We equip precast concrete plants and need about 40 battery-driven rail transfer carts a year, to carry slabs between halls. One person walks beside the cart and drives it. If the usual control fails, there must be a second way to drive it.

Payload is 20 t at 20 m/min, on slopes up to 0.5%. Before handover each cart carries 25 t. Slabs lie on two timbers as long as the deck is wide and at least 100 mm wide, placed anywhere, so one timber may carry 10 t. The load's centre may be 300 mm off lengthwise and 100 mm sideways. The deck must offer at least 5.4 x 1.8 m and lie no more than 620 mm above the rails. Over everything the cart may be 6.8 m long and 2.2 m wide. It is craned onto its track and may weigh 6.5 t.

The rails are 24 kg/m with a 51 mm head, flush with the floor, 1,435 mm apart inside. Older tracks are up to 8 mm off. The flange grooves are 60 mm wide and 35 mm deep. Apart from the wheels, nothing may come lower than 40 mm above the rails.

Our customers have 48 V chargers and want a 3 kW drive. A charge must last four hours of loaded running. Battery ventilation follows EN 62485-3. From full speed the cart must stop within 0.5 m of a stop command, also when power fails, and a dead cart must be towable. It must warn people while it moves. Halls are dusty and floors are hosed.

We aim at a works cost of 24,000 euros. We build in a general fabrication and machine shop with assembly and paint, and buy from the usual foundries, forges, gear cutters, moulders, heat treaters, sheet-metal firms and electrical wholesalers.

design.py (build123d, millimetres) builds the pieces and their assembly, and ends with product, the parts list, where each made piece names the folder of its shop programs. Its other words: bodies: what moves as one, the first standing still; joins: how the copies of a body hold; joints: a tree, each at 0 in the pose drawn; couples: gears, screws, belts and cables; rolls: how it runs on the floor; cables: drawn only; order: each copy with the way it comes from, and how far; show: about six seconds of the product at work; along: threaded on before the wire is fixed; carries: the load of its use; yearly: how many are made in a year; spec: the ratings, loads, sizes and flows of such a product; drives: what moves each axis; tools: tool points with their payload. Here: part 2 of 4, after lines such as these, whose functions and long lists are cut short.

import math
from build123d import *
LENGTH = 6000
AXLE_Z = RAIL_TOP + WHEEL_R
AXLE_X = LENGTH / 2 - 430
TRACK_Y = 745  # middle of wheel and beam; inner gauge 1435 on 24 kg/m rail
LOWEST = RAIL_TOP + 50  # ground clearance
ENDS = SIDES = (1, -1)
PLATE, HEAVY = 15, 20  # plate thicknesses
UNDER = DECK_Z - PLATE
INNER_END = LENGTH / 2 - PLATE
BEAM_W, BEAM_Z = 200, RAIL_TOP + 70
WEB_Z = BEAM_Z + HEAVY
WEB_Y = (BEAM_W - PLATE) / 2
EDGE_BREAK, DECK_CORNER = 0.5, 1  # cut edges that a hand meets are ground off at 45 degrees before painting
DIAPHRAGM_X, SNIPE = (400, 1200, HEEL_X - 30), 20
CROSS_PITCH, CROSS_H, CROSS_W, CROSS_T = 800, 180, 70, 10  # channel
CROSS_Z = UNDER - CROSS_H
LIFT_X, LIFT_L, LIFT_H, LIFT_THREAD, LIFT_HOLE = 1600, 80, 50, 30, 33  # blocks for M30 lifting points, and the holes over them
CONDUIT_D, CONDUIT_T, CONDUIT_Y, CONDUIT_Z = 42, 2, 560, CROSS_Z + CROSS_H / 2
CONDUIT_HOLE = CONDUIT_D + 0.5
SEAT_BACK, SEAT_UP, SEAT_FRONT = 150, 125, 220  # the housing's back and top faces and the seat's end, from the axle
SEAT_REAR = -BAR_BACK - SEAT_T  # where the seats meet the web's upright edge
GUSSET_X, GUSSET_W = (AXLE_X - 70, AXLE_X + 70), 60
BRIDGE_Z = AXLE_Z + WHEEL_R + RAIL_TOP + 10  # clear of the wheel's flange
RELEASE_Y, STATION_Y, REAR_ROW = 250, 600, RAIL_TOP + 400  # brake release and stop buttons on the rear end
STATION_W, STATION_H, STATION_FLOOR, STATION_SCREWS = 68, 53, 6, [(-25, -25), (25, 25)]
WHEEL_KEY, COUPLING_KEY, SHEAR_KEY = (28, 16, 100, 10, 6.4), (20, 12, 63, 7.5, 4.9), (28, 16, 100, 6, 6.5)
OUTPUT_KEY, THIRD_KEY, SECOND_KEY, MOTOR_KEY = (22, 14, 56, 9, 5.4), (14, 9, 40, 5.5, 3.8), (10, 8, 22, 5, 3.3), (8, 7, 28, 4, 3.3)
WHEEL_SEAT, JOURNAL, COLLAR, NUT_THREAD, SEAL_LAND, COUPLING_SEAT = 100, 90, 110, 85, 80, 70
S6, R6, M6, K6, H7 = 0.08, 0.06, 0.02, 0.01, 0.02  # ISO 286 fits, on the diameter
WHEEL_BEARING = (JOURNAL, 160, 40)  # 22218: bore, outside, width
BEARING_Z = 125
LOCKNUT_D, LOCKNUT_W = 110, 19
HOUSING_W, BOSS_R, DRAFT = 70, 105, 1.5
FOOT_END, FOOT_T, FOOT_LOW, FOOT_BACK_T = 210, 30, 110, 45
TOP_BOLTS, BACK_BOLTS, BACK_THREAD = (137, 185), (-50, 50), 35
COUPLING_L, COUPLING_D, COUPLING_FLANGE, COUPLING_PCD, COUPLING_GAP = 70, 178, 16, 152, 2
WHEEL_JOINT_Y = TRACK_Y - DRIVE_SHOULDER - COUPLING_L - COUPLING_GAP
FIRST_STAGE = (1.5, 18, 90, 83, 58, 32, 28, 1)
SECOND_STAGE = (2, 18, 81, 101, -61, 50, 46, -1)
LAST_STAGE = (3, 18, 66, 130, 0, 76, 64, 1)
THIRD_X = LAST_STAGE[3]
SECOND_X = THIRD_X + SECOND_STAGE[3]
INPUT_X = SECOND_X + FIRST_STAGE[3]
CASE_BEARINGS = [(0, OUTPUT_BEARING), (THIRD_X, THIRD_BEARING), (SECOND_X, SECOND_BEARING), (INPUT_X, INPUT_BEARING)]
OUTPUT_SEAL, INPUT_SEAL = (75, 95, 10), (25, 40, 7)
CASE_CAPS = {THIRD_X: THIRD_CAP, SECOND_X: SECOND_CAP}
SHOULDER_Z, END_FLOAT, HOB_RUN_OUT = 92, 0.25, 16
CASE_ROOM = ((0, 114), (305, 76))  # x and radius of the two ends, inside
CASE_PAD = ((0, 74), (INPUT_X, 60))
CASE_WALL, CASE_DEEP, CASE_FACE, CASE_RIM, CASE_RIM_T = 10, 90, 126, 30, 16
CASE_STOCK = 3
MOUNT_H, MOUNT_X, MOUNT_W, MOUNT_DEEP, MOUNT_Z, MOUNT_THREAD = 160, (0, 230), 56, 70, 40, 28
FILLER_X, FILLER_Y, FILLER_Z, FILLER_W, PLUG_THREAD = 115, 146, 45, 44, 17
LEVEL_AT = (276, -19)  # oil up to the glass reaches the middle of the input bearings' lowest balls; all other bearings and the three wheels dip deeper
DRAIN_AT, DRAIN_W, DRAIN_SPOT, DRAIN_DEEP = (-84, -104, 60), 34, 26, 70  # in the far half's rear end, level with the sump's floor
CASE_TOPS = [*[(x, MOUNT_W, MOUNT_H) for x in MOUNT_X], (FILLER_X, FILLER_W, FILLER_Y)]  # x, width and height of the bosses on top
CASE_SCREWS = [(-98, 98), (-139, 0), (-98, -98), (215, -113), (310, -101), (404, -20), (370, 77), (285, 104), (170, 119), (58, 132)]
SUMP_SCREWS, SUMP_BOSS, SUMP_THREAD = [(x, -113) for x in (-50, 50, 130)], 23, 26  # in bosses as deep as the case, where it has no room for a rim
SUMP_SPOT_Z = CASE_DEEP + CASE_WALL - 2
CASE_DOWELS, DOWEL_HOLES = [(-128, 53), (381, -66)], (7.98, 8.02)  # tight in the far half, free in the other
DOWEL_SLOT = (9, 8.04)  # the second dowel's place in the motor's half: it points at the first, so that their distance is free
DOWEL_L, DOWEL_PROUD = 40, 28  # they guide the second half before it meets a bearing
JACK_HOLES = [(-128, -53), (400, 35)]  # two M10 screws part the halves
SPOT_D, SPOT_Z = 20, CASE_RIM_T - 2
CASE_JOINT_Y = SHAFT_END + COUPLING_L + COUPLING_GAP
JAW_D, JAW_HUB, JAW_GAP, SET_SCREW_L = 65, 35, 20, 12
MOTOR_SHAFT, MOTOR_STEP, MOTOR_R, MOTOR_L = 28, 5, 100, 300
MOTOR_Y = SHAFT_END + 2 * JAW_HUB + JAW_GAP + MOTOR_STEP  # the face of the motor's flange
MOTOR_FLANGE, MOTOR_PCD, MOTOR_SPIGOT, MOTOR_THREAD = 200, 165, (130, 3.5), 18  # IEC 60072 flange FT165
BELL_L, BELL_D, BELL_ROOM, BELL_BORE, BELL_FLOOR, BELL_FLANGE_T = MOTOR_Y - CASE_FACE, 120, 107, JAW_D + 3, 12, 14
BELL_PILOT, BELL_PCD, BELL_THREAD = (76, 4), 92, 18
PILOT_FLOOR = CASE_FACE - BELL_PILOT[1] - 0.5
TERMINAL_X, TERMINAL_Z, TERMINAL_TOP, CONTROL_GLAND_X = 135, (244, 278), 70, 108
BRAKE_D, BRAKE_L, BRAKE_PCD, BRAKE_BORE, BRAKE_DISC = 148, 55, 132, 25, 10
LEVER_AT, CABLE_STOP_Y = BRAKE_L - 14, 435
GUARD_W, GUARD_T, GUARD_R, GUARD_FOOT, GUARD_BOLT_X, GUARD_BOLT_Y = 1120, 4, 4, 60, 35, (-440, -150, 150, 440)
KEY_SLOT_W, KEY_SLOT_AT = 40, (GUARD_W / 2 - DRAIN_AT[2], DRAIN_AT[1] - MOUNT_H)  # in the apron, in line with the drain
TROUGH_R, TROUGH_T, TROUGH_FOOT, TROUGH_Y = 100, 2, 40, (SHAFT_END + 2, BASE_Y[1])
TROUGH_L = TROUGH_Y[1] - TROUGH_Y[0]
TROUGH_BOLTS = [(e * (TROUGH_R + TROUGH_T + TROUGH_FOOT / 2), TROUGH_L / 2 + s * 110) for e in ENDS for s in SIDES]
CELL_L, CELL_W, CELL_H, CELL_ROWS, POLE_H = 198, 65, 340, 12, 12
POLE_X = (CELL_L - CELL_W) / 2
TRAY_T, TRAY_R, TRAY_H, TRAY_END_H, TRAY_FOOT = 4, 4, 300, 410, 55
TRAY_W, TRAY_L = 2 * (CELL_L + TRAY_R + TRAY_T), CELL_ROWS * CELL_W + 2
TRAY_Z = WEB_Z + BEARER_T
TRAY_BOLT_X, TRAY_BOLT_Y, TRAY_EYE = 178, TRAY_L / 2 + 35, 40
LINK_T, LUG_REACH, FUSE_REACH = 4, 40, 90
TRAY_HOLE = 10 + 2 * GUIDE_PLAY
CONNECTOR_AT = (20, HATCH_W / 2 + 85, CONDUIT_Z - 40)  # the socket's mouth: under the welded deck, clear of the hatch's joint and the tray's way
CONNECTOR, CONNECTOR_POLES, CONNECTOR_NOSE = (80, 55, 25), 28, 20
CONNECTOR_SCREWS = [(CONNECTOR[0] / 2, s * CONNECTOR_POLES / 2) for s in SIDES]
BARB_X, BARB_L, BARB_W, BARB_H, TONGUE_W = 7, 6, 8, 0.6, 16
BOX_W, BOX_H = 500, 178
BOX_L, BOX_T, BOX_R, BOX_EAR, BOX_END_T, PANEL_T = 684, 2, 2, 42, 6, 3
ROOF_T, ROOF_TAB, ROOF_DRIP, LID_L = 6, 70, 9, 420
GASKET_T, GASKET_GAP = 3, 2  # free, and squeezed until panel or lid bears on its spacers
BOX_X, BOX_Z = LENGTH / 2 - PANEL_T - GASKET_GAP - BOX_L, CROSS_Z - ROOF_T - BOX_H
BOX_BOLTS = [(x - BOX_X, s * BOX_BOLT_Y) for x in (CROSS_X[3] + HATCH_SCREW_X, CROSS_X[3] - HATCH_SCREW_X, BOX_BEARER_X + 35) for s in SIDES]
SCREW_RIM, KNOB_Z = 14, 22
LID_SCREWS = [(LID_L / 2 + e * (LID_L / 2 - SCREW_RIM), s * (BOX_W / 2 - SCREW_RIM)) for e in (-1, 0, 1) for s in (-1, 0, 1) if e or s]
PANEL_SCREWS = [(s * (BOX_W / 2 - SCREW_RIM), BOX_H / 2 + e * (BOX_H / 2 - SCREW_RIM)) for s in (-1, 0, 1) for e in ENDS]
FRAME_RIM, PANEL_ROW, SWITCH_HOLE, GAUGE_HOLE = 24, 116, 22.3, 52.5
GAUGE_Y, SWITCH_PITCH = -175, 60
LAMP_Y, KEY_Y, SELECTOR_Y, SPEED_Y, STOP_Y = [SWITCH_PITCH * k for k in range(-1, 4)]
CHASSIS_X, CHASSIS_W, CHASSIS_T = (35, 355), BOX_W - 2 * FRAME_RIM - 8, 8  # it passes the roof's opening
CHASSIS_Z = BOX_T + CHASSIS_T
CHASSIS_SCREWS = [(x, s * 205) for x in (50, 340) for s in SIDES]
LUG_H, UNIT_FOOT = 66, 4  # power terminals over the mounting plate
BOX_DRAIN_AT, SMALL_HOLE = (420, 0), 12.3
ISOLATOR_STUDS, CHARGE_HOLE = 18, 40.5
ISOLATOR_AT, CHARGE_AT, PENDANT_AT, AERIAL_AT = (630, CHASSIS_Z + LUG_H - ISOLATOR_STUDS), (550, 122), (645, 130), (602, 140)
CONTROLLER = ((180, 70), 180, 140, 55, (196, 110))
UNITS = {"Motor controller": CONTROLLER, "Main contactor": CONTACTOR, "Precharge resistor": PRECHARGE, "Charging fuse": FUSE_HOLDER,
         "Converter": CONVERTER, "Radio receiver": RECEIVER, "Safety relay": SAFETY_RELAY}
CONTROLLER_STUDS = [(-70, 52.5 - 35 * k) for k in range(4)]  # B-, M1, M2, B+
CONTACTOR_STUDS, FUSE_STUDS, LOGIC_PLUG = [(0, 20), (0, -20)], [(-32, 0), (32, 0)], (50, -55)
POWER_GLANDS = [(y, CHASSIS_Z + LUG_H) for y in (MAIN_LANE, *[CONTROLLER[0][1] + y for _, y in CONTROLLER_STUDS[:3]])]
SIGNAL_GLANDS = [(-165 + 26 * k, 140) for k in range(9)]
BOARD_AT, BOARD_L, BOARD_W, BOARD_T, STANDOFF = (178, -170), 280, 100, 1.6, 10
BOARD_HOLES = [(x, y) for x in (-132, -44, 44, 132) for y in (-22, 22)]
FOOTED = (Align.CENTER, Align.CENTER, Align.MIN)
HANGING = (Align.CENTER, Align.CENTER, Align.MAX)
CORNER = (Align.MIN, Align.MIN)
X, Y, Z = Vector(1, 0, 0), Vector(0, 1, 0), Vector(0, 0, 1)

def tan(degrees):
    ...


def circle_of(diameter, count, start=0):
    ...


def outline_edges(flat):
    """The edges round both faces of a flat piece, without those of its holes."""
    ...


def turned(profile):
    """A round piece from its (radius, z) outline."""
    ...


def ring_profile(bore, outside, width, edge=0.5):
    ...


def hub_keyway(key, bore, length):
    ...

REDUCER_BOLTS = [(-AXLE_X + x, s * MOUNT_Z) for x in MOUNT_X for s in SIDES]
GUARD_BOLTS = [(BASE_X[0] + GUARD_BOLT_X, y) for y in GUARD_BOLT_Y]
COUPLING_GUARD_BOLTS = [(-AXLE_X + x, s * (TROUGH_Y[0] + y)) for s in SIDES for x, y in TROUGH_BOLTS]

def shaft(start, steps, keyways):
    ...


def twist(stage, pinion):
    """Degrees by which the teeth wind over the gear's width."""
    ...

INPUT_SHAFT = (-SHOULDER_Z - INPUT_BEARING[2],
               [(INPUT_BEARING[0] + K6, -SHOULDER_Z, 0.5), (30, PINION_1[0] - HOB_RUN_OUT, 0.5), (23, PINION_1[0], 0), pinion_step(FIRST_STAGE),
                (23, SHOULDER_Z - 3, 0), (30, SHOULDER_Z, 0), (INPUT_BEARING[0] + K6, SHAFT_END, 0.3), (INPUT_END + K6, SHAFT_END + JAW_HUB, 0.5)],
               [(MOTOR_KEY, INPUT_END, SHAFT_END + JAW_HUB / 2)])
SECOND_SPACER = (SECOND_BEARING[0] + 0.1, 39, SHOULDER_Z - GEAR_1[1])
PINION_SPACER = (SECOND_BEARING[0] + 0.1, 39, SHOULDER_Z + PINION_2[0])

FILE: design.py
def make_second_spacer():
    return turned(ring_profile(*SECOND_SPACER))


def make_pinion_spacer():
    return turned(ring_profile(*PINION_SPACER))


def belt(ends, grow=0):
    """The outline round two circles on X, each (x, radius)."""
    (x0, r0), (x1, r1) = [(x, r + grow) for x, r in ends]
    sine = (r0 - r1) / (x1 - x0)
    cosine = math.sqrt(1 - sine**2)
    a, b = [[(x + r * sine, s * r * cosine) for s in SIDES] for x, r in ((x0, r0), (x1, r1))]
    with BuildSketch() as outline:
        with BuildLine():
            ThreePointArc(a[0], (x0 - r0, 0), a[1])
            Line(a[1], b[1])
            ThreePointArc(b[1], (x1 + r1, 0), b[0])
            Line(b[0], a[0])
        make_face()
    return outline.sketch


def case_room(stock=0):
    with BuildPart() as room:
        extrude(Plane.XY.offset(-stock) * belt(CASE_ROOM, stock * tan(DRAFT)), amount=CASE_DEEP + stock, dir=(0, 0, 1), taper=DRAFT)
        fillet(room.edges().group_by(Axis.Z)[-1], 4)
        with Locations(*[(x, y, -stock) for x, y in SUMP_SCREWS]):
            Cone(SUMP_BOSS / 2 - stock * tan(DRAFT), SUMP_BOSS / 2 + CASE_DEEP * tan(DRAFT), CASE_DEEP + stock, align=FOOTED, mode=Mode.SUBTRACT)
    return room.part


def case_blank(motor_side, stock=0):
    """A case half, open at z = 0, with y up; stock is added on the machined faces of the casting."""
    floor, lean = CASE_DEEP + CASE_WALL, stock * tan(DRAFT)
    split_plane = Plane.XY.offset(-stock)
    with BuildPart() as part:
        extrude(split_plane * belt(CASE_ROOM, CASE_WALL + lean), amount=floor + stock, dir=(0, 0, 1), taper=DRAFT)
        fillet(part.edges().group_by(Axis.Z)[-1], 8)
        extrude(Plane.XY.offset(floor) * belt(CASE_PAD), amount=CASE_FACE + stock - floor, dir=(0, 0, 1), taper=3)
        extrude(split_plane * belt(CASE_ROOM, CASE_WALL + CASE_RIM + lean), amount=CASE_RIM_T + stock, dir=(0, 0, 1), taper=DRAFT)
        for level in (CASE_RIM_T, floor):
            ledge = part.faces().filter_by(Plane.XY).filter_by_position(Axis.Z, level - 0.1, level + 0.1)[0]
            fillet(ledge.inner_wires()[0].edges(), 3)
        with Locations(Location((0, LOWEST - AXLE_Z, 0), (-DRAFT, 0, 0))):  # the rim is cut back where the ground is near
            Box(3 * INPUT_X, MOUNT_H, 4 * CASE_RIM_T, align=(Align.CENTER, Align.MAX, Align.CENTER), mode=Mode.SUBTRACT)
        for x, width, top in CASE_TOPS:
            with BuildSketch(split_plane):
                with Locations((x, 0)):
                    RectangleRounded(width + 2 * lean, top + CASE_STOCK + MOUNT_DEEP * tan(DRAFT) + lean, 6, align=(Align.CENTER, Align.MIN))
            extrude(amount=MOUNT_DEEP + stock, taper=DRAFT)
        with BuildSketch(split_plane):
            for x, y in SUMP_SCREWS:
                SlotCenterPoint((x, y + 12), (x, y), SUMP_BOSS + 2 * stock * tan(1))
        extrude(amount=floor + stock, taper=1)
        if not motor_side:
            with BuildSketch(split_plane):
                with Locations((DRAIN_AT[0] - CASE_STOCK - 1 - lean, DRAIN_AT[1])):
                    RectangleRounded(DRAIN_DEEP + 2 * lean, DRAIN_W + 2 * lean, 6, align=(Align.MIN, Align.CENTER))
            extrude(amount=DRAIN_AT[2] + DRAIN_W / 2 + stock, taper=DRAFT)
        add(case_room(stock), mode=Mode.SUBTRACT)
    return part.part


def case_openings(motor_side):
    """The seats of seals and caps, which go right through the wall: the diameter at each shaft's x."""
    return {0: OUTPUT_SEAL[1], **({INPUT_X: INPUT_SEAL[1]} if motor_side else {x: cap[0] for x, cap in CASE_CAPS.items()})}


def case_bores(motor_side):
    """Each shaft's x with its steps from the inside: (diameter, z of the step's floor)."""
    bores, openings = [], case_openings(motor_side)
    for x, (_, outside, width) in CASE_BEARINGS:
        floor = SHOULDER_Z + width + END_FLOAT
        bores.append((x, [(outside + H7, floor), (openings[x], CASE_FACE) if x in openings else (outside - 10, floor + 2)]))
    return bores


DOWEL_SPAN = Vector(CASE_DOWELS[1]) - Vector(CASE_DOWELS[0])
DOWEL_LINE = math.degrees(math.atan2(DOWEL_SPAN.Y, DOWEL_SPAN.X))
BELL_SCREWS = [(INPUT_X + x, y) for x, y in circle_of(BELL_PCD, 4, 45)]


def case_mouths(motor_side):
    """The bores that are entered from outside: x, diameter and z of the mouth."""
    others = ([(INPUT_X, BELL_PILOT[0] + H7, CASE_FACE), (INPUT_X, INPUT_SEAL[1], PILOT_FLOOR)] if motor_side
              else [(x, cap[0], CASE_FACE) for x, cap in CASE_CAPS.items()])
    return [(0, OUTPUT_SEAL[1], CASE_FACE), *others]


def case_half(motor_side):
    with BuildPart() as part:
        add(case_blank(motor_side))
        for x, width, top in CASE_TOPS:
            with Locations((x, top)):  # machined top faces
                Box(width + 2, MOUNT_W, MOUNT_DEEP + 1, align=(Align.CENTER, Align.MIN, Align.MIN), mode=Mode.SUBTRACT)
        for x, steps in case_bores(motor_side):
            with Locations((x, 0)):
                for d, floor in steps:
                    Cylinder(d / 2, floor, align=FOOTED, mode=Mode.SUBTRACT)
            with Locations((x, 0, CASE_DEEP)):
                Cone(steps[0][0] / 2 + 1, steps[0][0] / 2 - 1, 2, align=FOOTED, mode=Mode.SUBTRACT)
        for x, d, z in case_mouths(motor_side):
            with Locations((x, 0, z)):
                Cone(d / 2 - 1, d / 2 + 1, 2, align=HANGING, mode=Mode.SUBTRACT)
        glass = [] if motor_side else [Location((*LEVEL_AT, CASE_FACE))]
        with Locations(*[Location((x, MOUNT_H, MOUNT_Z), (90, 0, 0)) for x in MOUNT_X]):
            Hole(20 / 2, MOUNT_THREAD)
            Hole(17.5 / 2, MOUNT_THREAD + 8)
        with Locations(Location((FILLER_X, FILLER_Y, FILLER_Z), (90, 0, 0)), *glass):  # M16 x 1.5
            Hole(16 / 2, PLUG_THREAD)
            Hole(14.5 / 2, MOUNT_H / 2)
        with Locations(*(CASE_DOWELS[:1] if motor_side else CASE_DOWELS)):
            Hole(DOWEL_HOLES[motor_side] / 2, CASE_RIM_T)
        with Locations(*(JACK_HOLES if motor_side else CASE_SCREWS)):
            Hole(10 / 2, CASE_RIM_T)
        if motor_side:
            with BuildSketch():
                with Locations(CASE_DOWELS[1]):
                    SlotOverall(*DOWEL_SLOT, rotation=DOWEL_LINE)
            extrude(amount=CASE_RIM_T, mode=Mode.SUBTRACT)
            with Locations(*[(x, y, SPOT_Z) for x, y in CASE_SCREWS], *[(x, y, SUMP_SPOT_Z) for x, y in SUMP_SCREWS]):
                Cylinder(11 / 2, SUMP_SPOT_Z, align=HANGING, mode=Mode.SUBTRACT)
                Cylinder(SPOT_D / 2, 4, align=FOOTED, mode=Mode.SUBTRACT)
            with Locations((INPUT_X, 0, CASE_FACE)):  # the bell housing's pilot
                Hole((BELL_PILOT[0] + H7) / 2, CASE_FACE - PILOT_FLOOR)
            with Locations(*[(x, y, CASE_FACE) for x, y in BELL_SCREWS]):
                Hole(8 / 2, BELL_THREAD)
                Hole(6.8 / 2, BELL_THREAD + 4)
            mirror(about=Plane.XZ, mode=Mode.REPLACE)
        else:
            with Locations(*SUMP_SCREWS):
                Hole(10 / 2, SUMP_THREAD)
                Hole(8.5 / 2, SUMP_THREAD + 5)
            with Locations(Location(DRAIN_AT, (0, -90, 0))):  # the drain, M16 x 1.5, and the spot face for its seal
                Cylinder(DRAIN_SPOT / 2, 2 * CASE_STOCK, align=FOOTED, mode=Mode.SUBTRACT)
                Cylinder(16 / 2, PLUG_THREAD, align=HANGING, mode=Mode.SUBTRACT)
                Cylinder(14.5 / 2, DRAIN_DEEP, align=HANGING, mode=Mode.SUBTRACT)
    return part.part


def make_motor_side_case():
    return case_half(motor_side=True)


def make_far_side_case():
    return case_half(motor_side=False)


PILOT_R, RECESS_R, BELL_NECK = (BELL_PILOT[0] - H7) / 2, (MOTOR_SPIGOT[0] + H7) / 2, BELL_L - BELL_FLANGE_T
BELL_OUTSIDE = [(PILOT_R - 0.5, -BELL_PILOT[1]), (PILOT_R, 0.5 - BELL_PILOT[1]), (PILOT_R, 0), (BELL_D / 2 - 1, 0), (BELL_D / 2, 1), (BELL_D / 2, BELL_NECK - 3),
                (BELL_D / 2 + 3, BELL_NECK), (MOTOR_FLANGE / 2 - 1, BELL_NECK), (MOTOR_FLANGE / 2, BELL_NECK + 1)]
BELL_RIM = [(MOTOR_FLANGE / 2, BELL_L - 1), (MOTOR_FLANGE / 2 - 1, BELL_L)]
BELL_INSIDE = [(RECESS_R + 1, BELL_L), (RECESS_R, BELL_L - 1), (RECESS_R, BELL_L - MOTOR_SPIGOT[1] - 0.5), (BELL_ROOM / 2, BELL_L - MOTOR_SPIGOT[1] - 0.5),
               (BELL_ROOM / 2, BELL_FLOOR), (BELL_BORE / 2, BELL_FLOOR), (BELL_BORE / 2, 0.5 - BELL_PILOT[1]), (BELL_BORE / 2 + 0.5, -BELL_PILOT[1])]


def make_bell_housing():
    """Centres the motor on the input shaft and shuts their coupling in; z = 0 bears on the case."""
    with BuildPart() as part:
        add(turned([*BELL_OUTSIDE, *BELL_RIM, *BELL_INSIDE]))
        with Locations(*circle_of(BELL_PCD, 4, 45)):
            Hole(9 / 2, BELL_FLOOR)
        with Locations(*circle_of(MOTOR_PCD, 4, 45)):
            Hole(11 / 2)
    return part.part


# ================================================================ guards and battery tray
def folded(path, thickness, radius, length):
    """Sheet along a path of square corners in XZ, which is its middle line; it reaches length along +Y."""
    with BuildPart() as part:
        with BuildSketch(Plane.XZ):
            with BuildLine():
                FilletPolyline(*path, radius=radius + thickness / 2)
            trace(line_width=thickness)
        extrude(amount=length, dir=(0, 1, 0))
    return part.part


GUARD_H = CROSS_Z - HEAVY - LOWEST
APRON_TOP = -GUARD_T - GUARD_R - 2  # its edges are broken up to here, just short of the fold


def make_drive_guard():
    """An apron behind the driven axle, which keeps hands from couplings and shafts; its foot bolts up against z = 0.
    A long hexagon key reaches the oil drain through the slot in its lower edge, and a flat pan slides in under it."""
    with BuildPart() as part:
        with BuildSketch(Plane.YZ):
            with Locations((0, -GUARD_H)):
                Rectangle(GUARD_W, GUARD_H + APRON_TOP, align=CORNER)
            SlotCenterPoint((KEY_SLOT_AT[0], -GUARD_H), KEY_SLOT_AT, KEY_SLOT_W, mode=Mode.SUBTRACT)
        extrude(amount=GUARD_T)
        chamfer(part.edges().filter_by(Plane.YZ).filter_by_position(Axis.Z, -GUARD_H - 1, APRON_TOP - 1), EDGE_BREAK)
        add(folded([(GUARD_T / 2, APRON_TOP), (GUARD_T / 2, -GUARD_T / 2), (GUARD_FOOT, -GUARD_T / 2)], GUARD_T, GUARD_R, GUARD_W))
        with Locations(*[(GUARD_BOLT_X, GUARD_W / 2 + y) for y in GUARD_BOLT_Y]):
            Hole(12 / 2)
    return part.part


TROUGH_DEEP = MOUNT_H  # from the drive base to the axle


def make_coupling_guard():
    """A trough round one side's couplings, from the reducer to the wheel's bearing cover; its feet bolt up against z = 0."""
    side = TROUGH_R + TROUGH_T / 2
    with BuildPart() as part:
        with BuildSketch(Plane.XZ):
            with BuildLine():
                for e in ENDS:
                    FilletPolyline((e * (TROUGH_R + TROUGH_T + TROUGH_FOOT), -TROUGH_T / 2), (e * side, -TROUGH_T / 2), (e * side, -TROUGH_DEEP), radius=1.5 * TROUGH_T)
                ThreePointArc((side, -TROUGH_DEEP), (0, -TROUGH_DEEP - side), (-side, -TROUGH_DEEP))
            trace(line_width=TROUGH_T)
        extrude(amount=TROUGH_L, dir=(0, 1, 0))
        with Locations(*TROUGH_BOLTS):
            Hole(12 / 2)
    return part.part


TRAY_DRAINS = [(x, TRAY_L * k / 4) for x in (-CELL_L / 2, CELL_L / 2) for k in (1, 2, 3)]


def make_battery_tray():
    side = (TRAY_W - TRAY_T) / 2
    with BuildPart() as part:
        add(folded([(-side, TRAY_H), (-side, TRAY_T / 2), (side, TRAY_T / 2), (side, TRAY_H)], TRAY_T, TRAY_R, TRAY_L))
        chamfer(part.edges().group_by(Axis.Z)[-1].filter_by(Axis.Y), EDGE_BREAK)
        with Locations(*TRAY_DRAINS):
            Hole(20 / 2)
    return part.part


TRAY_END_W = TRAY_W + 2
TRAY_EYES = [TRAY_END_W / 2 + s * CELL_L / 2 for s in SIDES]


def make_tray_end():
    """Its inner face is x = 0; the foot points to +X. The two eyes take the crane's hooks."""
    with BuildPart() as part:
        add(folded([(TRAY_T / 2, TRAY_END_H), (TRAY_T / 2, TRAY_T / 2), (TRAY_FOOT, TRAY_T / 2)], TRAY_T, TRAY_R, TRAY_END_W))
        chamfer(part.edges().group_by(Axis.Z)[-1], EDGE_BREAK)
        with Locations(*[(TRAY_BOLT_Y - TRAY_L / 2, TRAY_END_W / 2 + s * TRAY_BOLT_X) for s in SIDES]):
            Hole(TRAY_HOLE / 2)
        with Locations(*[Location((0, y, TRAY_END_H - TRAY_EYE), (0, 90, 0)) for y in TRAY_EYES]):
            Hole(TRAY_EYE / 2)
    return part.part


# ================================================================ control box
SIDE_HOLES = [(ISOLATOR_AT, SWITCH_HOLE), (CHARGE_AT, CHARGE_HOLE), (PENDANT_AT, SWITCH_HOLE), (AERIAL_AT, SMALL_HOLE)]
FLOOR_HOLES = [*[(spot, 6.6) for spot in CHASSIS_SCREWS], (BOX_DRAIN_AT, SMALL_HOLE)]


def make_control_box():
    """Floor and side walls in one channel along X. Its units lie under the front hatch, and are wired and changed from above."""
    side = (BOX_W - BOX_T) / 2
    with BuildPart() as part:
        add(folded([(-side, BOX_H), (-side, BOX_T / 2), (side, BOX_T / 2), (side, BOX_H)], BOX_T, BOX_R, BOX_L), rotation=(0, 0, -90))
        for spot, d in FLOOR_HOLES:
            with Locations(spot):
                Hole(d / 2)
        for (x, z), d in SIDE_HOLES:
            with Locations(Location((x, BOX_W / 2, z), (90, 0, 0))):
                Hole(d / 2, 2 * BOX_T)
    return part.part


def box_end():
    """Fills the channel; x across the box, y up from its underside."""
    with BuildSketch() as outline:
        with Locations((0, BOX_T)):
            Rectangle(BOX_W - 2 * BOX_T, BOX_H - BOX_T, align=(Align.CENTER, Align.MIN))
        chamfer(outline.vertices().group_by(Axis.Y)[0], BOX_R + 0.5)
    return outline.sketch


def make_gland_plate():
    with BuildPart() as part:
        extrude(box_end(), amount=BOX_END_T)
        for holes, d in ((POWER_GLANDS, 20), (SIGNAL_GLANDS, 12)):  # pitch 1.5
            with Locations(*holes):
                Hole(d / 2)
    return part.part


def make_panel_frame():
    with BuildPart() as part:
        with BuildSketch():
            add(box_end())
            with Locations((0, BOX_H / 2)):
                RectangleRounded(BOX_W - 2 * FRAME_RIM, BOX_H - 2 * FRAME_RIM, 8, mode=Mode.SUBTRACT)
        extrude(amount=BOX_END_T)
        with Locations(*PANEL_SCREWS):
            Hole(6 / 2)
    return part.part


def panel_outline(hole):
    with BuildSketch() as outline:
        with Locations((0, BOX_H / 2)):
            RectangleRounded(BOX_W, BOX_H - 2, 6)
        with Locations(*PANEL_SCREWS):
            Circle(hole / 2, mode=Mode.SUBTRACT)
    return outline.sketch


def make_panel_gasket():
    """Closed-cell foam; a spacer in each hole limits its squeeze to a third."""
    with BuildPart() as part:
        with BuildSketch():
            add(panel_outline(12.5))
            with Locations((0, BOX_H / 2)):
                RectangleRounded(BOX_W - 2 * FRAME_RIM, BOX_H - 2 * FRAME_RIM, 8, mode=Mode.SUBTRACT)
        extrude(amount=GASKET_T)
    return part.part


def make_panel():
    with BuildPart() as part:
        extrude(panel_outline(6.6), amount=PANEL_T)
        chamfer(outline_edges(part), EDGE_BREAK)
        with Locations((GAUGE_Y, PANEL_ROW)):
            Hole(GAUGE_HOLE / 2)
        with Locations(*[(y, PANEL_ROW) for y in (LAMP_Y, KEY_Y, SELECTOR_Y, SPEED_Y, STOP_Y)]):
            Hole(SWITCH_HOLE / 2)
    return part.part


def roof_opening():
    with BuildSketch() as opening:
        with Locations((LID_L / 2, 0)):
            RectangleRounded(LID_L - 2 * FRAME_RIM, BOX_W - 2 * FRAME_RIM, 8)
    return opening.sketch


def make_box_roof():
    """Welded tight all round; it hangs the box from the frame, and its front edge throws drips clear of the panel."""
    with BuildPart() as part:
        with BuildSketch():
            with Locations((-ROOF_TAB, 0)):
                RectangleRounded(ROOF_TAB + BOX_L + ROOF_DRIP, BOX_W + 2 * BOX_EAR, 10, align=(Align.MIN, Align.CENTER))
            add(roof_opening(), mode=Mode.SUBTRACT)
        extrude(amount=ROOF_T)
        chamfer(part.edges().filter_by(Plane.XY), EDGE_BREAK)
        for holes, d in ((BOX_BOLTS, 12), (LID_SCREWS, 6)):
            with Locations(*holes):
                Hole(d / 2)
    return part.part


def lid_outline(hole):
    with BuildSketch() as outline:
        RectangleRounded(LID_L, BOX_W, 6, align=(Align.MIN, Align.CENTER))
        with Locations(*LID_SCREWS):
            Circle(hole / 2, mode=Mode.SUBTRACT)
    return outline.sketch


def make_lid_gasket():
    """Closed-cell foam, squeezed like the panel's."""
    with BuildPart() as part:
        with BuildSketch():
            add(lid_outline(12.5))
            add(roof_opening(), mode=Mode.SUBTRACT)
        extrude(amount=GASKET_T)
    return part.part


def make_box_lid():
    with BuildPart() as part:
        extrude(lid_outline(6.6), amount=PANEL_T)
        chamfer(outline_edges(part), EDGE_BREAK)
    return part.part


def unit_screws(unit):
    """Where a bought unit's screws stand, from its middle."""
    return sorted({(e * unit[4][0] / 2, s * unit[4][1] / 2) for e in ENDS for s in SIDES})


UNIT_SCREWS = [(unit[0][0] + x, unit[0][1] + y) for unit in UNITS.values() for x, y in unit_screws(unit)]
BOARD_POSTS = [(BOARD_AT[0] + x, BOARD_AT[1] + y) for x, y in BOARD_HOLES]


def make_mounting_plate():
    """Aluminium: it leads the controller's heat to the floor of the box."""
    with BuildPart() as part:
        with BuildSketch():
            with Locations((CHASSIS_X[0], 0)):
                RectangleRounded(CHASSIS_X[1] - CHASSIS_X[0], CHASSIS_W, 5, align=(Align.MIN, Align.CENTER))
        extrude(amount=CHASSIS_T)
        for holes, d in ((CHASSIS_SCREWS, 6), (UNIT_SCREWS, 5), (BOARD_POSTS, 3)):
            with Locations(*holes):
                Hole(d / 2)
    return part.part


def make_relay_board():
    with BuildPart() as part:
        Box(BOARD_L, BOARD_W, BOARD_T, align=FOOTED)
        with Locations(*BOARD_HOLES):
            Hole(3.2 / 2)
    return part.part


# ================================================================ standard parts
HEXAGON = {10: (16, 6.4), 20: (30, 12.5)}  # ISO 4017: across flats, head height


def hexagon(flats, height):
    """A hexagon on z = 0 with its top corners turned off."""
    corner = flats / math.sqrt(3)
    with BuildPart() as part:
        with BuildSketch():
            RegularPolygon(corner, 6)
        extrude(amount=height)
        add(turned([(0, 0), (corner + 0.1, 0), (corner + 0.1, height - 0.06 * flats), (flats / 2 - 0.1, height), (0, height)]), mode=Mode.INTERSECT)
    return part.part


def shank(d, length):
    return turned([(0, 0), (d / 2, 0), (d / 2, 0.6 - length), (d / 2 - 0.6, -length), (0, -length)])


def make_bolt(d, length):
    with BuildPart() as part:
        add(hexagon(*HEXAGON[d]))
        add(shank(d, length))
    return part.part


def make_screw(d, length, head):
    """A socket screw; head is its (radius, z) outline from the shank to the top."""
    with BuildPart() as part:
        add(turned([(0, -length), (d / 2 - 0.1 * d, -length), (d / 2, 0.1 * d - length), *head, (0, head[-1][1])]))
        with BuildSketch(Plane.XY.offset(head[-1][1])):
            RegularPolygon(0.35 * d, 6)
        extrude(amount=-0.4 * d, mode=Mode.SUBTRACT)
    return part.part


def make_cap_screw(d, length):
    r = {3: 2.75, 4: 3.5, 5: 4.25, 6: 5, 8: 6.5, 10: 8}[d]
    return make_screw(d, length, [(d / 2, 0), (r, 0), (r, 0.9 * d), (r - 0.1 * d, d)])


def make_button_screw(length):
    return make_screw(6, length, [(3, 0), (5.25, 0), (5.25, 0.5), (4.3, 2), (2.4, 3.3)])


def make_countersunk_screw(length):
    return make_screw(10, length, [(5, -6.2), (11.2, 0)])


def make_nut(d, flats, height):
    with BuildPart() as part:
        add(hexagon(flats, height))
        Hole(d / 2)
    return part.part


def make_locking_nut():
    with BuildPart() as part:
        add(make_nut(10, 16, 8.4))
        add(turned([(5, 8.4), (7.5, 8.4), (6.4, 11.4), (5, 11.4)]))
    return part.part


def make_ring(bore, outside, width):
    with BuildPart() as part:
        Cylinder(outside / 2, width, align=FOOTED)
        Hole(bore / 2)
    return part.part


def make_dowel():
    return turned([(0, 0), (3.2, 0), (4, 0.8), (4, DOWEL_L - 0.8), (3.2, DOWEL_L), (0, DOWEL_L)])


def make_standoff():
    with BuildPart() as part:
        add(hexagon(5.5, STANDOFF))
        add(shank(3, 5))
        with Locations((0, 0, STANDOFF)):
            Hole(3 / 2, 7)
    return part.part


def make_key(key):
    with BuildPart() as part:
        with BuildSketch():
            SlotOverall(key[2], key[0])
        extrude(amount=key[1])
        chamfer(part.edges().filter_by(Plane.XY), 0.03 * key[0])
    return part.part


def make_locknut():
    with BuildPart() as part:
        add(turned(ring_profile(NUT_THREAD, LOCKNUT_D, LOCKNUT_W, 1)))
        with PolarLocations(LOCKNUT_D / 2, 4):
            Box(7, 8, LOCKNUT_W, align=FOOTED, mode=Mode.SUBTRACT)
    return part.part


def make_seal(shaft_d, outside, width):
    """Lip seal, its closed back on z = 0; the lip points to +Z."""
    a, b = shaft_d / 2, outside / 2
    return turned([(a + 1, 0), (b, 0), (b, width - 0.5), (b - 0.5, width), (b - 2, width), (b - 2, 2), (a + 3, 2), (a + 3, width - 1), (a + 1, width - 1), (a, width - 2), (a, width - 3)])


def make_sealing_cap(outside, width):
    """Rubber-covered steel cup for a shaft seal's bore to DIN 3760, its closed back on z = 0."""
    b = outside / 2
    return turned([(0, 0), (b, 0), (b, width - 0.5), (b - 0.5, width), (b - 2, width), (b - 2, 2), (0, 2)])


def roller_set(gap):
    """The 22218's inner ring with its two rows of rollers, grown by gap."""
    bore, outside, width = WHEEL_BEARING
    sphere = outside / 2 - 7 + gap
    edge = math.sqrt(sphere**2 - (width / 2 - 2) ** 2)
    with BuildSketch(Plane.XZ) as section:
        with BuildLine():
            lower = [(bore / 2, 2 - width / 2), (bore / 2 + 2, -width / 2), (bore / 2 + 11, -width / 2), (bore / 2 + 11, 2 - width / 2), (edge, 2 - width / 2)]
            Polyline(*[(r, -z) for r, z in reversed(lower)], *lower)
            ThreePointArc(lower[-1], (sphere, 0), (edge, width / 2 - 2))
        make_face()
    return section.sketch


def make_roller_bearing_inner():
    with BuildPart() as part:
        revolve(roller_set(0), axis=Axis.Z)
    return part.part


def make_roller_bearing_outer():
    bore, outside, width = WHEEL_BEARING
    with BuildPart() as part:
        Cylinder(outside / 2, width)
        chamfer(part.edges().filter_by(GeomType.CIRCLE), 2)
        Sphere(outside / 2 - 7 + 0.05, mode=Mode.SUBTRACT)
    return part.part


def ball_race(bearing):
    """Radius of the ball track, and of a ball."""
    return (bearing[0] + bearing[1]) / 4, 0.15 * (bearing[1] - bearing[0])


def make_ball_bearing_inner(bearing):
    track, ball = ball_race(bearing)
    with BuildPart() as part:
        add(turned(ring_profile(bearing[0], 2 * (track - 0.6 * ball), bearing[2], 1)))
        with Locations((0, 0, bearing[2] / 2)):
            Torus(track, ball)
    return part.part


def make_ball_bearing_outer(bearing):
    track, ball = ball_race(bearing)
    with BuildPart() as part:
        add(turned(ring_profile(2 * (track + 0.6 * ball), bearing[1], bearing[2], 1)))
        with Locations((0, 0, bearing[2] / 2)):
            Torus(track, ball + 0.04, mode=Mode.SUBTRACT)
    return part.part


def make_grease_nipple():
    with BuildPart() as part:
        add(hexagon(11, 3))
        add(shank(10, 5.5))
        add(turned([(0, 3), (2.4, 3), (2.4, 6.5), (3.25, 8), (2.2, 10.5), (0, 10.5)]))
    return part.part


def make_oil_plug():
    return make_screw(16, 12, [(8, 0), (11, 0), (11, 4), (10, 5)])


def make_oil_glass():
    with BuildPart() as part:
        add(hexagon(22, 8))
        add(shank(16, 9))
        with Locations((0, 0, 8)):
            Hole(13 / 2, 1)
    return part.part


def make_breather():
    with BuildPart() as part:
        add(hexagon(22, 7))
        add(shank(16, 12))
        add(turned([(0, 7), (6, 7), (6, 13), (10, 13), (10, 22), (8, 24), (0, 24)]))
    return part.part


# ================================================================ bought drive parts
def make_coupling_half():
    """Crowned hub in its flanged sleeve; the flange's face is z = 0."""
    bore, sleeve, end = COUPLING_SEAT / 2, 62, COUPLING_GAP + COUPLING_L
    with BuildPart() as part:
        add(turned([(50, 0), (COUPLING_D / 2, 0), (COUPLING_D / 2, COUPLING_FLANGE), (sleeve, COUPLING_FLANGE), (sleeve, end - 16), (sleeve - 6, end - 10),
                    (49, end - 10), (49, end), (bore + 1, end), (bore, end - 1), (bore, COUPLING_GAP), (50, COUPLING_GAP)]))
        add(hub_keyway(COUPLING_KEY, COUPLING_SEAT, end), mode=Mode.SUBTRACT)
        with Locations(*circle_of(COUPLING_PCD, 6, 30)):
            Hole(10.2 / 2)
    return part.part


def make_rigid_half():
    """A flanged hub in one piece. The connecting shaft has one at each end, so it hinges only in the two crowned halves."""
    bore, hub, end = COUPLING_SEAT / 2, 55, COUPLING_GAP + COUPLING_L
    with BuildPart() as part:
        add(turned([(50, 0), (COUPLING_D / 2, 0), (COUPLING_D / 2, COUPLING_FLANGE), (hub + 3, COUPLING_FLANGE), (hub, COUPLING_FLANGE + 3), (hub, end - 2),
                    (hub - 2, end), (bore + 1, end), (bore, end - 1), (bore, COUPLING_GAP), (50, COUPLING_GAP)]))
        add(hub_keyway(COUPLING_KEY, COUPLING_SEAT, end), mode=Mode.SUBTRACT)
        with Locations(*circle_of(COUPLING_PCD, 6, 30)):
            Hole(10.2 / 2)
    return part.part


def jaws(start, count, angle, inner, height):
    """Sectors on a ring between inner and the coupling's outside."""
    with BuildPart() as part:
        for k in range(count):
            with BuildSketch(Plane.XZ.rotated((0, 0, start + 360 * k / count - angle / 2))):
                with Locations((inner, 0)):
                    Rectangle(JAW_D / 2 - inner, height, align=CORNER)
            revolve(axis=Axis.Z, revolution_arc=angle)
    return part.part


def make_jaw_hub(bore, start):
    """Its jaws stand on z = 0."""
    with BuildPart() as part:
        Cylinder(JAW_D / 2, JAW_HUB, align=HANGING)
        add(jaws(start, 4, 25, 19, JAW_GAP - 2))
        Hole(bore / 2)
        add(hub_keyway(MOTOR_KEY, bore, JAW_HUB), mode=Mode.SUBTRACT)
        with Locations(Location((JAW_D / 2, 0, -JAW_HUB / 2), (0, 90, 0))):  # set screw over the key
            Hole(8 / 2, (JAW_D - bore) / 2)
    return part.part


def make_spider():
    with BuildPart() as part:
        add(make_ring(30, 37, JAW_GAP))
        add(jaws(22.5, 8, 20, 18, JAW_GAP))
    return part.part

def make_motor_stator():
    """Frame, flange, end shield and terminal box; the flange's face is z = 0 and the glands point to -Y."""
    r, spigot, high = MOTOR_R, (MOTOR_SPIGOT[0] - H7) / 2, MOTOR_SPIGOT[1]
    with BuildPart() as part:
        add(turned([(17.55, -high), (spigot - 0.5, -high), (spigot, 0.5 - high), (spigot, 0), (MOTOR_FLANGE / 2, 0), (MOTOR_FLANGE / 2, 11), (r + 3, 14), (r + 3, 32),
                    (r, 32), (r, MOTOR_L - 95), (r + 3, MOTOR_L - 95), (r + 3, MOTOR_L - 14), (r - 12, MOTOR_L), (17.55, MOTOR_L), (17.55, MOTOR_L - 22),
                    (r - 12, MOTOR_L - 22), (r - 12, 200), (63, 200), (63, 50), (r - 12, 50), (r - 12, 22), (17.55, 22)]))
        with Locations((r - 8, 0, sum(TERMINAL_Z) / 2)):
            Box(70, 90, 76, align=(Align.MIN, Align.CENTER, Align.CENTER))
        with Locations(*[Location((TERMINAL_X, 0, z), (90, 0, 0)) for z in TERMINAL_Z]):
            Cylinder(12, TERMINAL_TOP, align=FOOTED)
        with Locations(Location((CONTROL_GLAND_X, 0, sum(TERMINAL_Z) / 2), (90, 0, 0))):
            Cylinder(7.5, TERMINAL_TOP, align=FOOTED)
        with Locations(*circle_of(MOTOR_PCD, 4, 45)):
            Hole(10 / 2, MOTOR_THREAD)
        with Locations(*[(x, y, MOTOR_L) for x, y in circle_of(BRAKE_PCD, 3, 90)]):
            Hole(6 / 2, 15)
    return part.part


def make_motor_rotor():
    """Shaft with armature and commutator; the tail carries the brake."""
    start = -MOTOR_STEP - JAW_HUB
    return shaft(start, [(MOTOR_SHAFT + K6, -MOTOR_STEP, 0.5), (35, 22.1, 0), (44, 35, 0), (112, 50, 5), (124, 200, 0), (112, 220, 5), (80, 270, 1),
                         (44, MOTOR_L - 22.1, 0), (35, MOTOR_L, 0), (BRAKE_BORE + K6, MOTOR_L + 38, 0.5)],
                 [(MOTOR_KEY, MOTOR_SHAFT, start + JAW_HUB / 2), (MOTOR_KEY, BRAKE_BORE, MOTOR_L + 19)])


def make_brake_body():
    """Coil body and armature plate on three sleeves, with the lever that the release cable pulls; z = 0 bolts to the motor's end shield."""
    r, reach = BRAKE_D / 2, REAR_ROW - AXLE_Z
    with BuildPart() as part:
        add(turned([(21.5, BRAKE_DISC + 0.1), (r - 0.5, BRAKE_DISC + 0.1), (r - 0.5, 18), (r, 18), (r, BRAKE_L - 1.5), (r - 1.5, BRAKE_L), (21.5, BRAKE_L)]))
        with Locations(Location((0, 3 - r, LEVER_AT), (90, 0, 0))):
            Box(30, 16, 14, align=FOOTED)
            Cylinder(5, reach - r, align=FOOTED)
        with Locations((0, -reach, LEVER_AT)):
            Box(16, 18, 12)  # takes the cable's nipple
        with Locations(*circle_of(BRAKE_PCD, 3, 90)):
            Cylinder(11 / 2, BRAKE_DISC + 1, align=FOOTED)
            Hole(6.4 / 2)
    return part.part


HANDLE_BARREL, ADJUSTER_L = 70, 25


def make_release_handle():
    """Pulled out and turned a quarter, it holds the brake off for towing; its collar bears on z = 0."""
    with BuildPart() as part:
        add(panel_device([(15, 0), (15, 5), (8, 8), (8, 20), (5, 20), (5, 45)], 22, HANDLE_BARREL))
        with Locations(Location((0, 0, 48), (0, 90, 0))):
            Cylinder(9, 90)
        fillet(part.edges().filter_by(lambda edge: abs(edge.center().X) > 44), 5)
    return part.part


def make_cable_adjuster():
    """A hollow screw with its lock nut, which bears on z = 0."""
    with BuildPart() as part:
        add(hexagon(16, 5))
        add(shank(10, ADJUSTER_L))
        Cylinder(5, ADJUSTER_L, align=FOOTED)
        with Locations((0, 0, ADJUSTER_L - 10)):
            add(hexagon(13, 10))
        Hole(3.5 / 2)
    return part.part


def make_brake_rotor():
    with BuildPart() as part:
        add(turned([(BRAKE_BORE / 2, 0.05), (59, 0.05), (59, BRAKE_DISC), (21, BRAKE_DISC), (21, 36), (BRAKE_BORE / 2, 36)]))
        add(hub_keyway(MOTOR_KEY, BRAKE_BORE, BRAKE_L), mode=Mode.SUBTRACT)
    return part.part


# ================================================================ bought electrics
def make_cell():
    with BuildPart() as part:
        Box(CELL_L - 0.4, CELL_W - 0.4, CELL_H, align=FOOTED)
        fillet(part.edges().filter_by(Axis.Z), 4)
        with Locations((0, 0, CELL_H)):
            Cylinder(12, 8, align=FOOTED)  # relief valve
        with Locations(*[(e * POLE_X, 0, CELL_H + POLE_H) for e in ENDS]):
            Cylinder(13, POLE_H, align=HANGING)
            Hole(10 / 2, 18)
    return part.part


def make_cell_link():
    with BuildPart() as part:
        with BuildSketch():
            SlotCenterToCenter(CELL_W, 26)
        extrude(amount=LINK_T)
        with GridLocations(CELL_W, 0, 2, 1):
            Hole(10.5 / 2)
    return part.part


def make_pole_bolt():
    """Its head and collar are moulded over, and close the connector's insulation."""
    with BuildPart() as part:
        add(hexagon(22, 12))
        Cylinder(13, 3, align=FOOTED)
        add(shank(10, 16))
    return part.part


def make_cable_lug(reach=LUG_REACH):
    with BuildPart() as part:
        with BuildSketch():
            with Locations((5, 0)):
                SlotOverall(32, 22)
        extrude(amount=LINK_T)
        with Locations(Location((16, 0, 6.5), (0, 90, 0))):
            Cylinder(6.5, reach - 16, align=FOOTED)
        Hole(10.5 / 2)
    return part.part


def make_battery_fuse():
    """Bolts on the plus pole; the link lies in its holder between the eye and the cable's barrel."""
    with BuildPart() as part:
        add(make_cable_lug(FUSE_REACH))
        with Locations((20, 0, 0)):
            Box(FUSE_REACH - 44, 26, 20, align=(Align.MIN, Align.CENTER, Align.MIN))
    return part.part


def make_battery_socket():
    """Its mouth is x = 0; a tongue in its top wall latches the plug."""
    length, width, high = CONNECTOR
    with BuildPart() as part:
        Box(length, width, high, align=(Align.MIN, Align.CENTER, Align.MIN))
        fillet(part.edges().filter_by(Axis.X), 3)
        with Locations((0, 0, high / 2)):
            Box(CONNECTOR_NOSE, width - 6, high - 6, align=(Align.MIN, Align.CENTER, Align.CENTER), mode=Mode.SUBTRACT)
        with BuildSketch(Plane.XY.offset(high)):
            with Locations((BARB_X, 0)):
                Rectangle(BARB_L, BARB_W + 1)
            with Locations(*[(CONNECTOR_NOSE / 2, s * (TONGUE_W + 1) / 2) for s in SIDES]):
                Rectangle(CONNECTOR_NOSE, 1)
        extrude(amount=-high / 2, mode=Mode.SUBTRACT)
        with Locations(*CONNECTOR_SCREWS):
            Hole(6 / 2, high / 2)
    return part.part


def make_battery_plug():
    """Its nose enters the socket at x = 0; the bow on top is its handle."""
    length, width, high = CONNECTOR
    with BuildPart() as part:
        Box(length, width, high, align=(Align.MAX, Align.CENTER, Align.MIN))
        fillet(part.edges().filter_by(Axis.X), 3)
        with Locations((0, 0, high / 2)):
            Box(CONNECTOR_NOSE, width - 6.2, high - 6.2, align=(Align.MIN, Align.CENTER, Align.CENTER))
        with BuildSketch(Plane.XZ):
            with Locations((BARB_X, high - 3.1)):
                Trapezoid(BARB_L, BARB_H, 30, align=(Align.CENTER, Align.MIN))
        extrude(amount=BARB_W / 2, both=True)
        with BuildSketch(Plane.XZ):
            with Locations((-length / 2, high + 15)):
                RectangleRounded(length - 4, 40, 10)
                RectangleRounded(length - 18, 26, 5, mode=Mode.SUBTRACT)
        extrude(amount=6, both=True)
    return part.part


def unit_case(unit, studs=()):
    """A boxed unit on its foot plate, with a terminal stud at each of studs."""
    _, length, width, height, pitch = unit
    with BuildPart() as part:
        Box(length, width, height, align=FOOTED)
        fillet(part.edges().filter_by(Axis.Z), 5)
        chamfer(part.edges().group_by(Axis.Z)[-1], 2)
        Box(max(length - 10, pitch[0] + 14), max(width - 10, pitch[1] + 14), UNIT_FOOT, align=FOOTED)
        with Locations(*unit_screws(unit)):
            Hole(5.5 / 2)
        for x, y in studs:
            with Locations((x, y, height)):
                Cylinder(9, LUG_H + 4 - height, align=FOOTED)
                Cylinder(4, LUG_H + 14 - height, align=FOOTED)
            with Locations((x, y, LUG_H + 4)):
                add(hexagon(13, 6.5))
    return part.part


def make_controller():
    with BuildPart() as part:
        add(unit_case(CONTROLLER, CONTROLLER_STUDS))
        with Locations((*LOGIC_PLUG, CONTROLLER[3])):
            Box(36, 14, 6, align=FOOTED)  # logic plug
    return part.part


def panel_device(front, barrel, length):
    """A round device whose collar bears on z = 0; front is its outline from the collar up."""
    return turned([(0, -length), (barrel / 2 - 0.5, -length), (barrel / 2, 0.5 - length), (barrel / 2, 0), *front, (0, front[-1][1])])


BEZEL = [(14.75, 0), (14.75, 9), (13.5, 11)]


MUSHROOM = [*BEZEL, (9, 11), (9, 20), (20, 20), (20, 30), (17, 36), (10, 39)]
STATION_GLAND = PLATE + 9


def make_emergency_stop():
    return panel_device(MUSHROOM, 22, 13)


def make_stop_station():
    """Its back bears on z = 0, and its cable comes through the gland there; the screws stand in wells outside its seal."""
    with BuildPart() as part:
        Box(STATION_W, STATION_W, STATION_H, align=FOOTED)
        fillet(part.edges().filter_by(Axis.Z), 6)
        chamfer(part.edges().group_by(Axis.Z)[-1], 2)
        Cylinder(10, STATION_GLAND, align=HANGING)
        with Locations(*[(x, y, STATION_H) for x, y in STATION_SCREWS]):
            CounterBoreHole(4.5 / 2, 9 / 2, STATION_H - STATION_FLOOR)
    return part.part


def make_station_button():
    return turned([(0, 0), *MUSHROOM, (0, MUSHROOM[-1][1])])


def make_transmitter():
    """Stop, start, and forward and reverse with two steps each; its back is z = 0."""
    with BuildPart() as part:
        Box(150, 52, 34, align=FOOTED)
        fillet(part.edges().filter_by(Axis.Z), 14)
        fillet(part.edges().group_by(Axis.Z)[-1], 5)
        with Locations((50, 0, 34)):
            Cylinder(14, 14, align=FOOTED)
        with Locations(*[(x, 0, 34) for x in (12, -18, -48)]):
            Cylinder(9, 4, align=FOOTED)
    return part.part


def make_selector():
    with BuildPart() as part:
        add(panel_device([*BEZEL, (11, 11), (11, 15)], 22, 13))
        with Locations((0, 0, 15)):
            Box(8, 26, 13, align=FOOTED)
    return part.part


def make_key_switch():
    with BuildPart() as part:
        add(panel_device([*BEZEL, (8, 11), (8, 18)], 22, 13))
        with BuildSketch(Plane.YZ):
            with Locations((0, 28)):
                RectangleRounded(20, 22, 6)
        extrude(amount=1.2, both=True)
    return part.part


def make_contact_block(contacts):
    """Collar and contacts, 10 mm each, behind a 22 mm switch; z = 0 bears on the back of the panel."""
    with BuildPart() as part:
        Box(30, 30, 16, align=HANGING)
        with Locations((0, 0, -16)):
            Box(10 * contacts, 38, 28, align=HANGING)
        Hole(22 / 2, 13)
    return part.part


def make_speed_knob():
    return panel_device([*BEZEL, (10, 11), (9, 26)], 22, 40)


def make_power_lamp():
    return panel_device([(14.5, 0), (14.5, 6), (12, 11), (7, 14)], 22, 45)


def make_battery_gauge():
    return panel_device([(29.5, 0), (29.5, 4), (27, 7), (24, 7), (24, 5)], 52, 42)


def make_isolator():
    """The switch body lies inside the wall, behind z = 0; its bush and the spindle for the knob pass through."""
    with BuildPart() as part:
        Box(66, 66, 42, align=HANGING)
        fillet(part.edges().filter_by(Axis.Z), 8)
        Cylinder(22 / 2, 14, align=FOOTED)
        Cylinder(6 / 2, KNOB_Z + 8, align=FOOTED)
        with Locations(*[(e * ISOLATOR_STUDS, 0, -42) for e in ENDS]):
            Cylinder(9, 16, align=HANGING)
            Cylinder(4, 24, align=HANGING)
    return part.part


def make_isolator_knob():
    return turned([(3, 0), (8, 0), (8, 6), (22, 9), (22, 15), (15, 20), (0, 21), (0, 9), (3, 9)])


def make_set_screw(d):
    return turned([(0, 0), (d / 2, 0), (d / 2, 0.6 - SET_SCREW_L), (d / 2 - 0.6, -SET_SCREW_L), (0, -SET_SCREW_L)])


def make_hatch_plug():
    with BuildPart() as part:
        add(make_set_screw(12))
        with BuildSketch():
            RegularPolygon(3, 6, major_radius=False)
        extrude(amount=-5, mode=Mode.SUBTRACT)
    return part.part


def make_lifting_plug():
    r = LIFT_HOLE / 2
    return turned([(0, 0), (r - 1, 0), (r, -1), (r, -12), (0, -12)])


def make_drain_plug():
    return panel_device([(8.5, 0), (8.5, 7), (7, 9)], 12, 8)


def make_charging_socket():
    return panel_device([(27, 0), (27, 5), (23, 5), (23, 24), (25, 24), (25, 32)], 40, 36)


def make_pendant_socket():
    return panel_device([(15, 0), (15, 3), (12, 3), (12, 12), (14, 12), (14, 20)], 22, 22)


def make_gland(thread, flats, height, cable):
    with BuildPart() as part:
        add(hexagon(flats, height / 4))
        add(panel_device([(0.42 * flats, 0), (0.42 * flats, height / 3), (flats / 2, height / 3), (flats / 2, 0.8 * height), (0.36 * flats, height)], thread, 8))
        Hole(cable / 2)
    return part.part


def make_aerial():
    return panel_device([(9, 0), (9, 14), (5, 22), (4, 110), (2, 113)], 12, 10)


def make_beacon_base():
    """With the sounder; z = 0 bears on the end plate."""
    return panel_device([(35, 0), (35, 16), (33, 18)], 20, PLATE + 8)


def make_beacon_lens():
    with BuildPart() as part:
        Cylinder(31, 42, align=FOOTED)
        fillet(part.edges().group_by(Axis.Z)[-1], 24)
    return part.part


def make_sensor():
    return panel_device([(12, 0), (12, 4), (9, 4), (9, 6)], 18, 55)


def make_conduit_bush():
    bore = CONDUIT_D / 2 - CONDUIT_T
    return turned([(bore - 1.5, -12), (bore - 0.5, -12), (bore, -11), (bore, 0), (CONDUIT_D / 2 + 1, 0), (CONDUIT_D / 2 + 1, 4), (bore + 0.5, 4), (bore - 1.5, 2)])


def make_grommet():
    r, half = CONDUIT_HOLE / 2, CROSS_T / 2
    return turned([(r - 4, -half - 3), (r + 4, -half - 3), (r + 4, -half), (r, -half), (r, half), (r + 4, half), (r + 4, half + 3), (r - 4, half + 3)])


# ================================================================ where the copies stand
FLIP = Rot(180, 0, 0)


def at(origin, x=X, z=Z):
    return Plane(origin, x_dir=x, z_dir=z).location


def lengthwise(origin, end=1):
    """An upright plate along the cart, its x toward that end."""
    return at(origin, end * X, -end * Y)


def crosswise(origin, side=1):
    """An upright plate across the cart, its x toward that side."""
    return at(origin, side * Y, side * X)


def keyed(place, keyway):
    key, diameter, z = keyway
    return place * at((diameter / 2 - key[3], 0, z), Z, X)


def meshing(stage, wheel_turn):
    """How far a pinion is turned so that its teeth lie in its wheel's gaps."""
    tooth = wheel_turn + twist(stage, False) / 2
    return 180 + (180 - tooth * stage[2]) / stage[1] - twist(stage, True) / 2


def in_box(x, y, z):
    return Vector(BOX_X + x, y, BOX_Z + z)


WEBS_Y = [s * TRACK_Y + k * WEB_Y for s in SIDES for k in SIDES]
CORNERS = [(e, s) for e in ENDS for s in SIDES]  # front left, front right, rear left, rear right
WHEELS = [at((e * AXLE_X, s * TRACK_Y, AXLE_Z), X, s * Y) for e, s in CORNERS]
BEARINGS = [wheel * turn for wheel in WHEELS for turn in (Location(), FLIP)]  # outer, inner; z runs away from the wheel
SEATS = [(e, s * TRACK_Y, s * k) for e, s in CORNERS for k in SIDES]  # end, y of the beam, side of the beam
HOUSINGS = [lengthwise((e * AXLE_X, y + k * BEARING_Z, AXLE_Z), e) for e, y, k in SEATS]
DRIVEN_INNER = (5, 7)
CONDUIT_AXIS = CONDUIT_Z - (CONDUIT_HOLE - CONDUIT_D) / 2  # it lies in its holes
COVER_Z, SEAL_COVER_Z = BEARING_Z + HOUSING_W / 2, BEARING_Z - HOUSING_W / 2
WASHER_T = {10: 2, 20: 3}
SEAT_BOLTS = [housing * bolt for housing in HOUSINGS for bolt in (*[at((x, SEAT_UP - FOOT_T, 0), X, -Y) for x in TOP_BOLTS],
                                                                  *[at((SEAT_REAR, y, 0), Y, -X) for y in BACK_BOLTS])]
HANGER_BOLTS = [at((x, y, CROSS_Z)) for x, y in REDUCER_BOLTS]
FILLERS = [at((FILLER_X - AXLE_X, s * FILLER_Z, AXLE_Z + FILLER_Y)) for s in SIDES]

THIRD_TURN = meshing(LAST_STAGE, 0)
SECOND_TURN = meshing(SECOND_STAGE, THIRD_TURN)
INPUT_TURN = meshing(FIRST_STAGE, SECOND_TURN)
CASE, FAR_CASE = at((-AXLE_X, 0, AXLE_Z), X, Y), at((-AXLE_X, 0, AXLE_Z), X, -Y)
THIRD, SECOND, INPUT = (CASE * Pos(x, 0) * Rot(0, 0, turn) for x, turn in ((THIRD_X, THIRD_TURN), (SECOND_X, SECOND_TURN), (INPUT_X, INPUT_TURN)))
MOTOR, ROTOR = CASE * Pos(INPUT_X, 0, MOTOR_Y), INPUT * Pos(0, 0, MOTOR_Y)
HUB_KEYS = [keyed(INPUT, INPUT_SHAFT[2][0]), keyed(ROTOR, (MOTOR_KEY, MOTOR_SHAFT, -MOTOR_STEP - JAW_HUB / 2))]
LINKS = [at((-AXLE_X, s * (WHEEL_JOINT_Y + CASE_JOINT_Y) / 2, AXLE_Z), X, Y) for s in SIDES]
COUPLINGS = [at((-AXLE_X, s * y, AXLE_Z), X, s * k * Y) for s in SIDES for y, k in ((CASE_JOINT_Y, 1), (WHEEL_JOINT_Y, -1))]  # z toward the connecting shaft
CELLS_Y = [CELL_W * ((CELL_ROWS - 1) / 2 - k) for k in range(CELL_ROWS)]
INNER_POLE, OUTER_POLE = CELL_L / 2 - POLE_X, CELL_L / 2 + POLE_X
PANEL = crosswise(in_box(BOX_L + GASKET_GAP, 0, 0))
PANEL_FRONT, PANEL_BACK = PANEL * Pos(0, PANEL_ROW, PANEL_T), PANEL * Pos(0, PANEL_ROW, 0)
END_FACES = [crosswise((e * LENGTH / 2, 0, 0), e) for e in ENDS]
BOARD_Z = CHASSIS_Z + STANDOFF
LID = at(in_box(0, 0, BOX_H + ROOF_T + GASKET_GAP))
BELL, CONNECTOR_PLACE = CASE * Pos(INPUT_X, 0, CASE_FACE), at(CONNECTOR_AT)
M10_FIXINGS = {  # bolts with a washer
    "Guard bolt": [at((x, y, CROSS_Z - HEAVY - sheet), X, -Z) for spots, sheet in ((GUARD_BOLTS, GUARD_T), (COUPLING_GUARD_BOLTS, TROUGH_T)) for x, y in spots],
    "Motor bolt": [BELL * Pos(x, y, BELL_NECK) * FLIP for x, y in circle_of(MOTOR_PCD, 4, 45)],
    "Box bolt": [at(in_box(x, y, BOX_H), X, -Z) for x, y in BOX_BOLTS],
    "Tray bolt": [at((e * TRAY_BOLT_X, s * TRAY_BOLT_Y, TRAY_Z + TRAY_T)) for e, s in CORNERS],
}


def on_side_wall(spot, inside=False):
    return at(in_box(spot[0], BOX_W / 2 - inside * BOX_T, spot[1]), X, Y)


def ball_bearings(place):
    return [place * turn * Pos(0, 0, SHOULDER_Z) for turn in (Location(), FLIP)]


PLACES = {
    "Top flange": [at((e * INNER_END / 2, s * TRACK_Y, UNDER - HEAVY / 2), e * X) for s in SIDES for e in ENDS],
    "Diaphragm": [crosswise((e * x, s * TRACK_Y, (WEB_Z + UNDER - HEAVY) / 2)) for s in SIDES for e in ENDS for x in DIAPHRAGM_X],
    "Wheel bridge": [crosswise((e * x, s * TRACK_Y, BRIDGE_Z)) for s in SIDES for e in ENDS for x in GUSSET_X],
    "Middle web": [lengthwise((0, y, (WEB_Z + UNDER) / 2)) for y in WEBS_Y],
    "End web": [lengthwise((e * AXLE_X, y, AXLE_Z), e) for y in WEBS_Y for e in ENDS],
    "Bottom flange": [at((0, s * TRACK_Y, BEAM_Z + HEAVY / 2)) for s in SIDES],
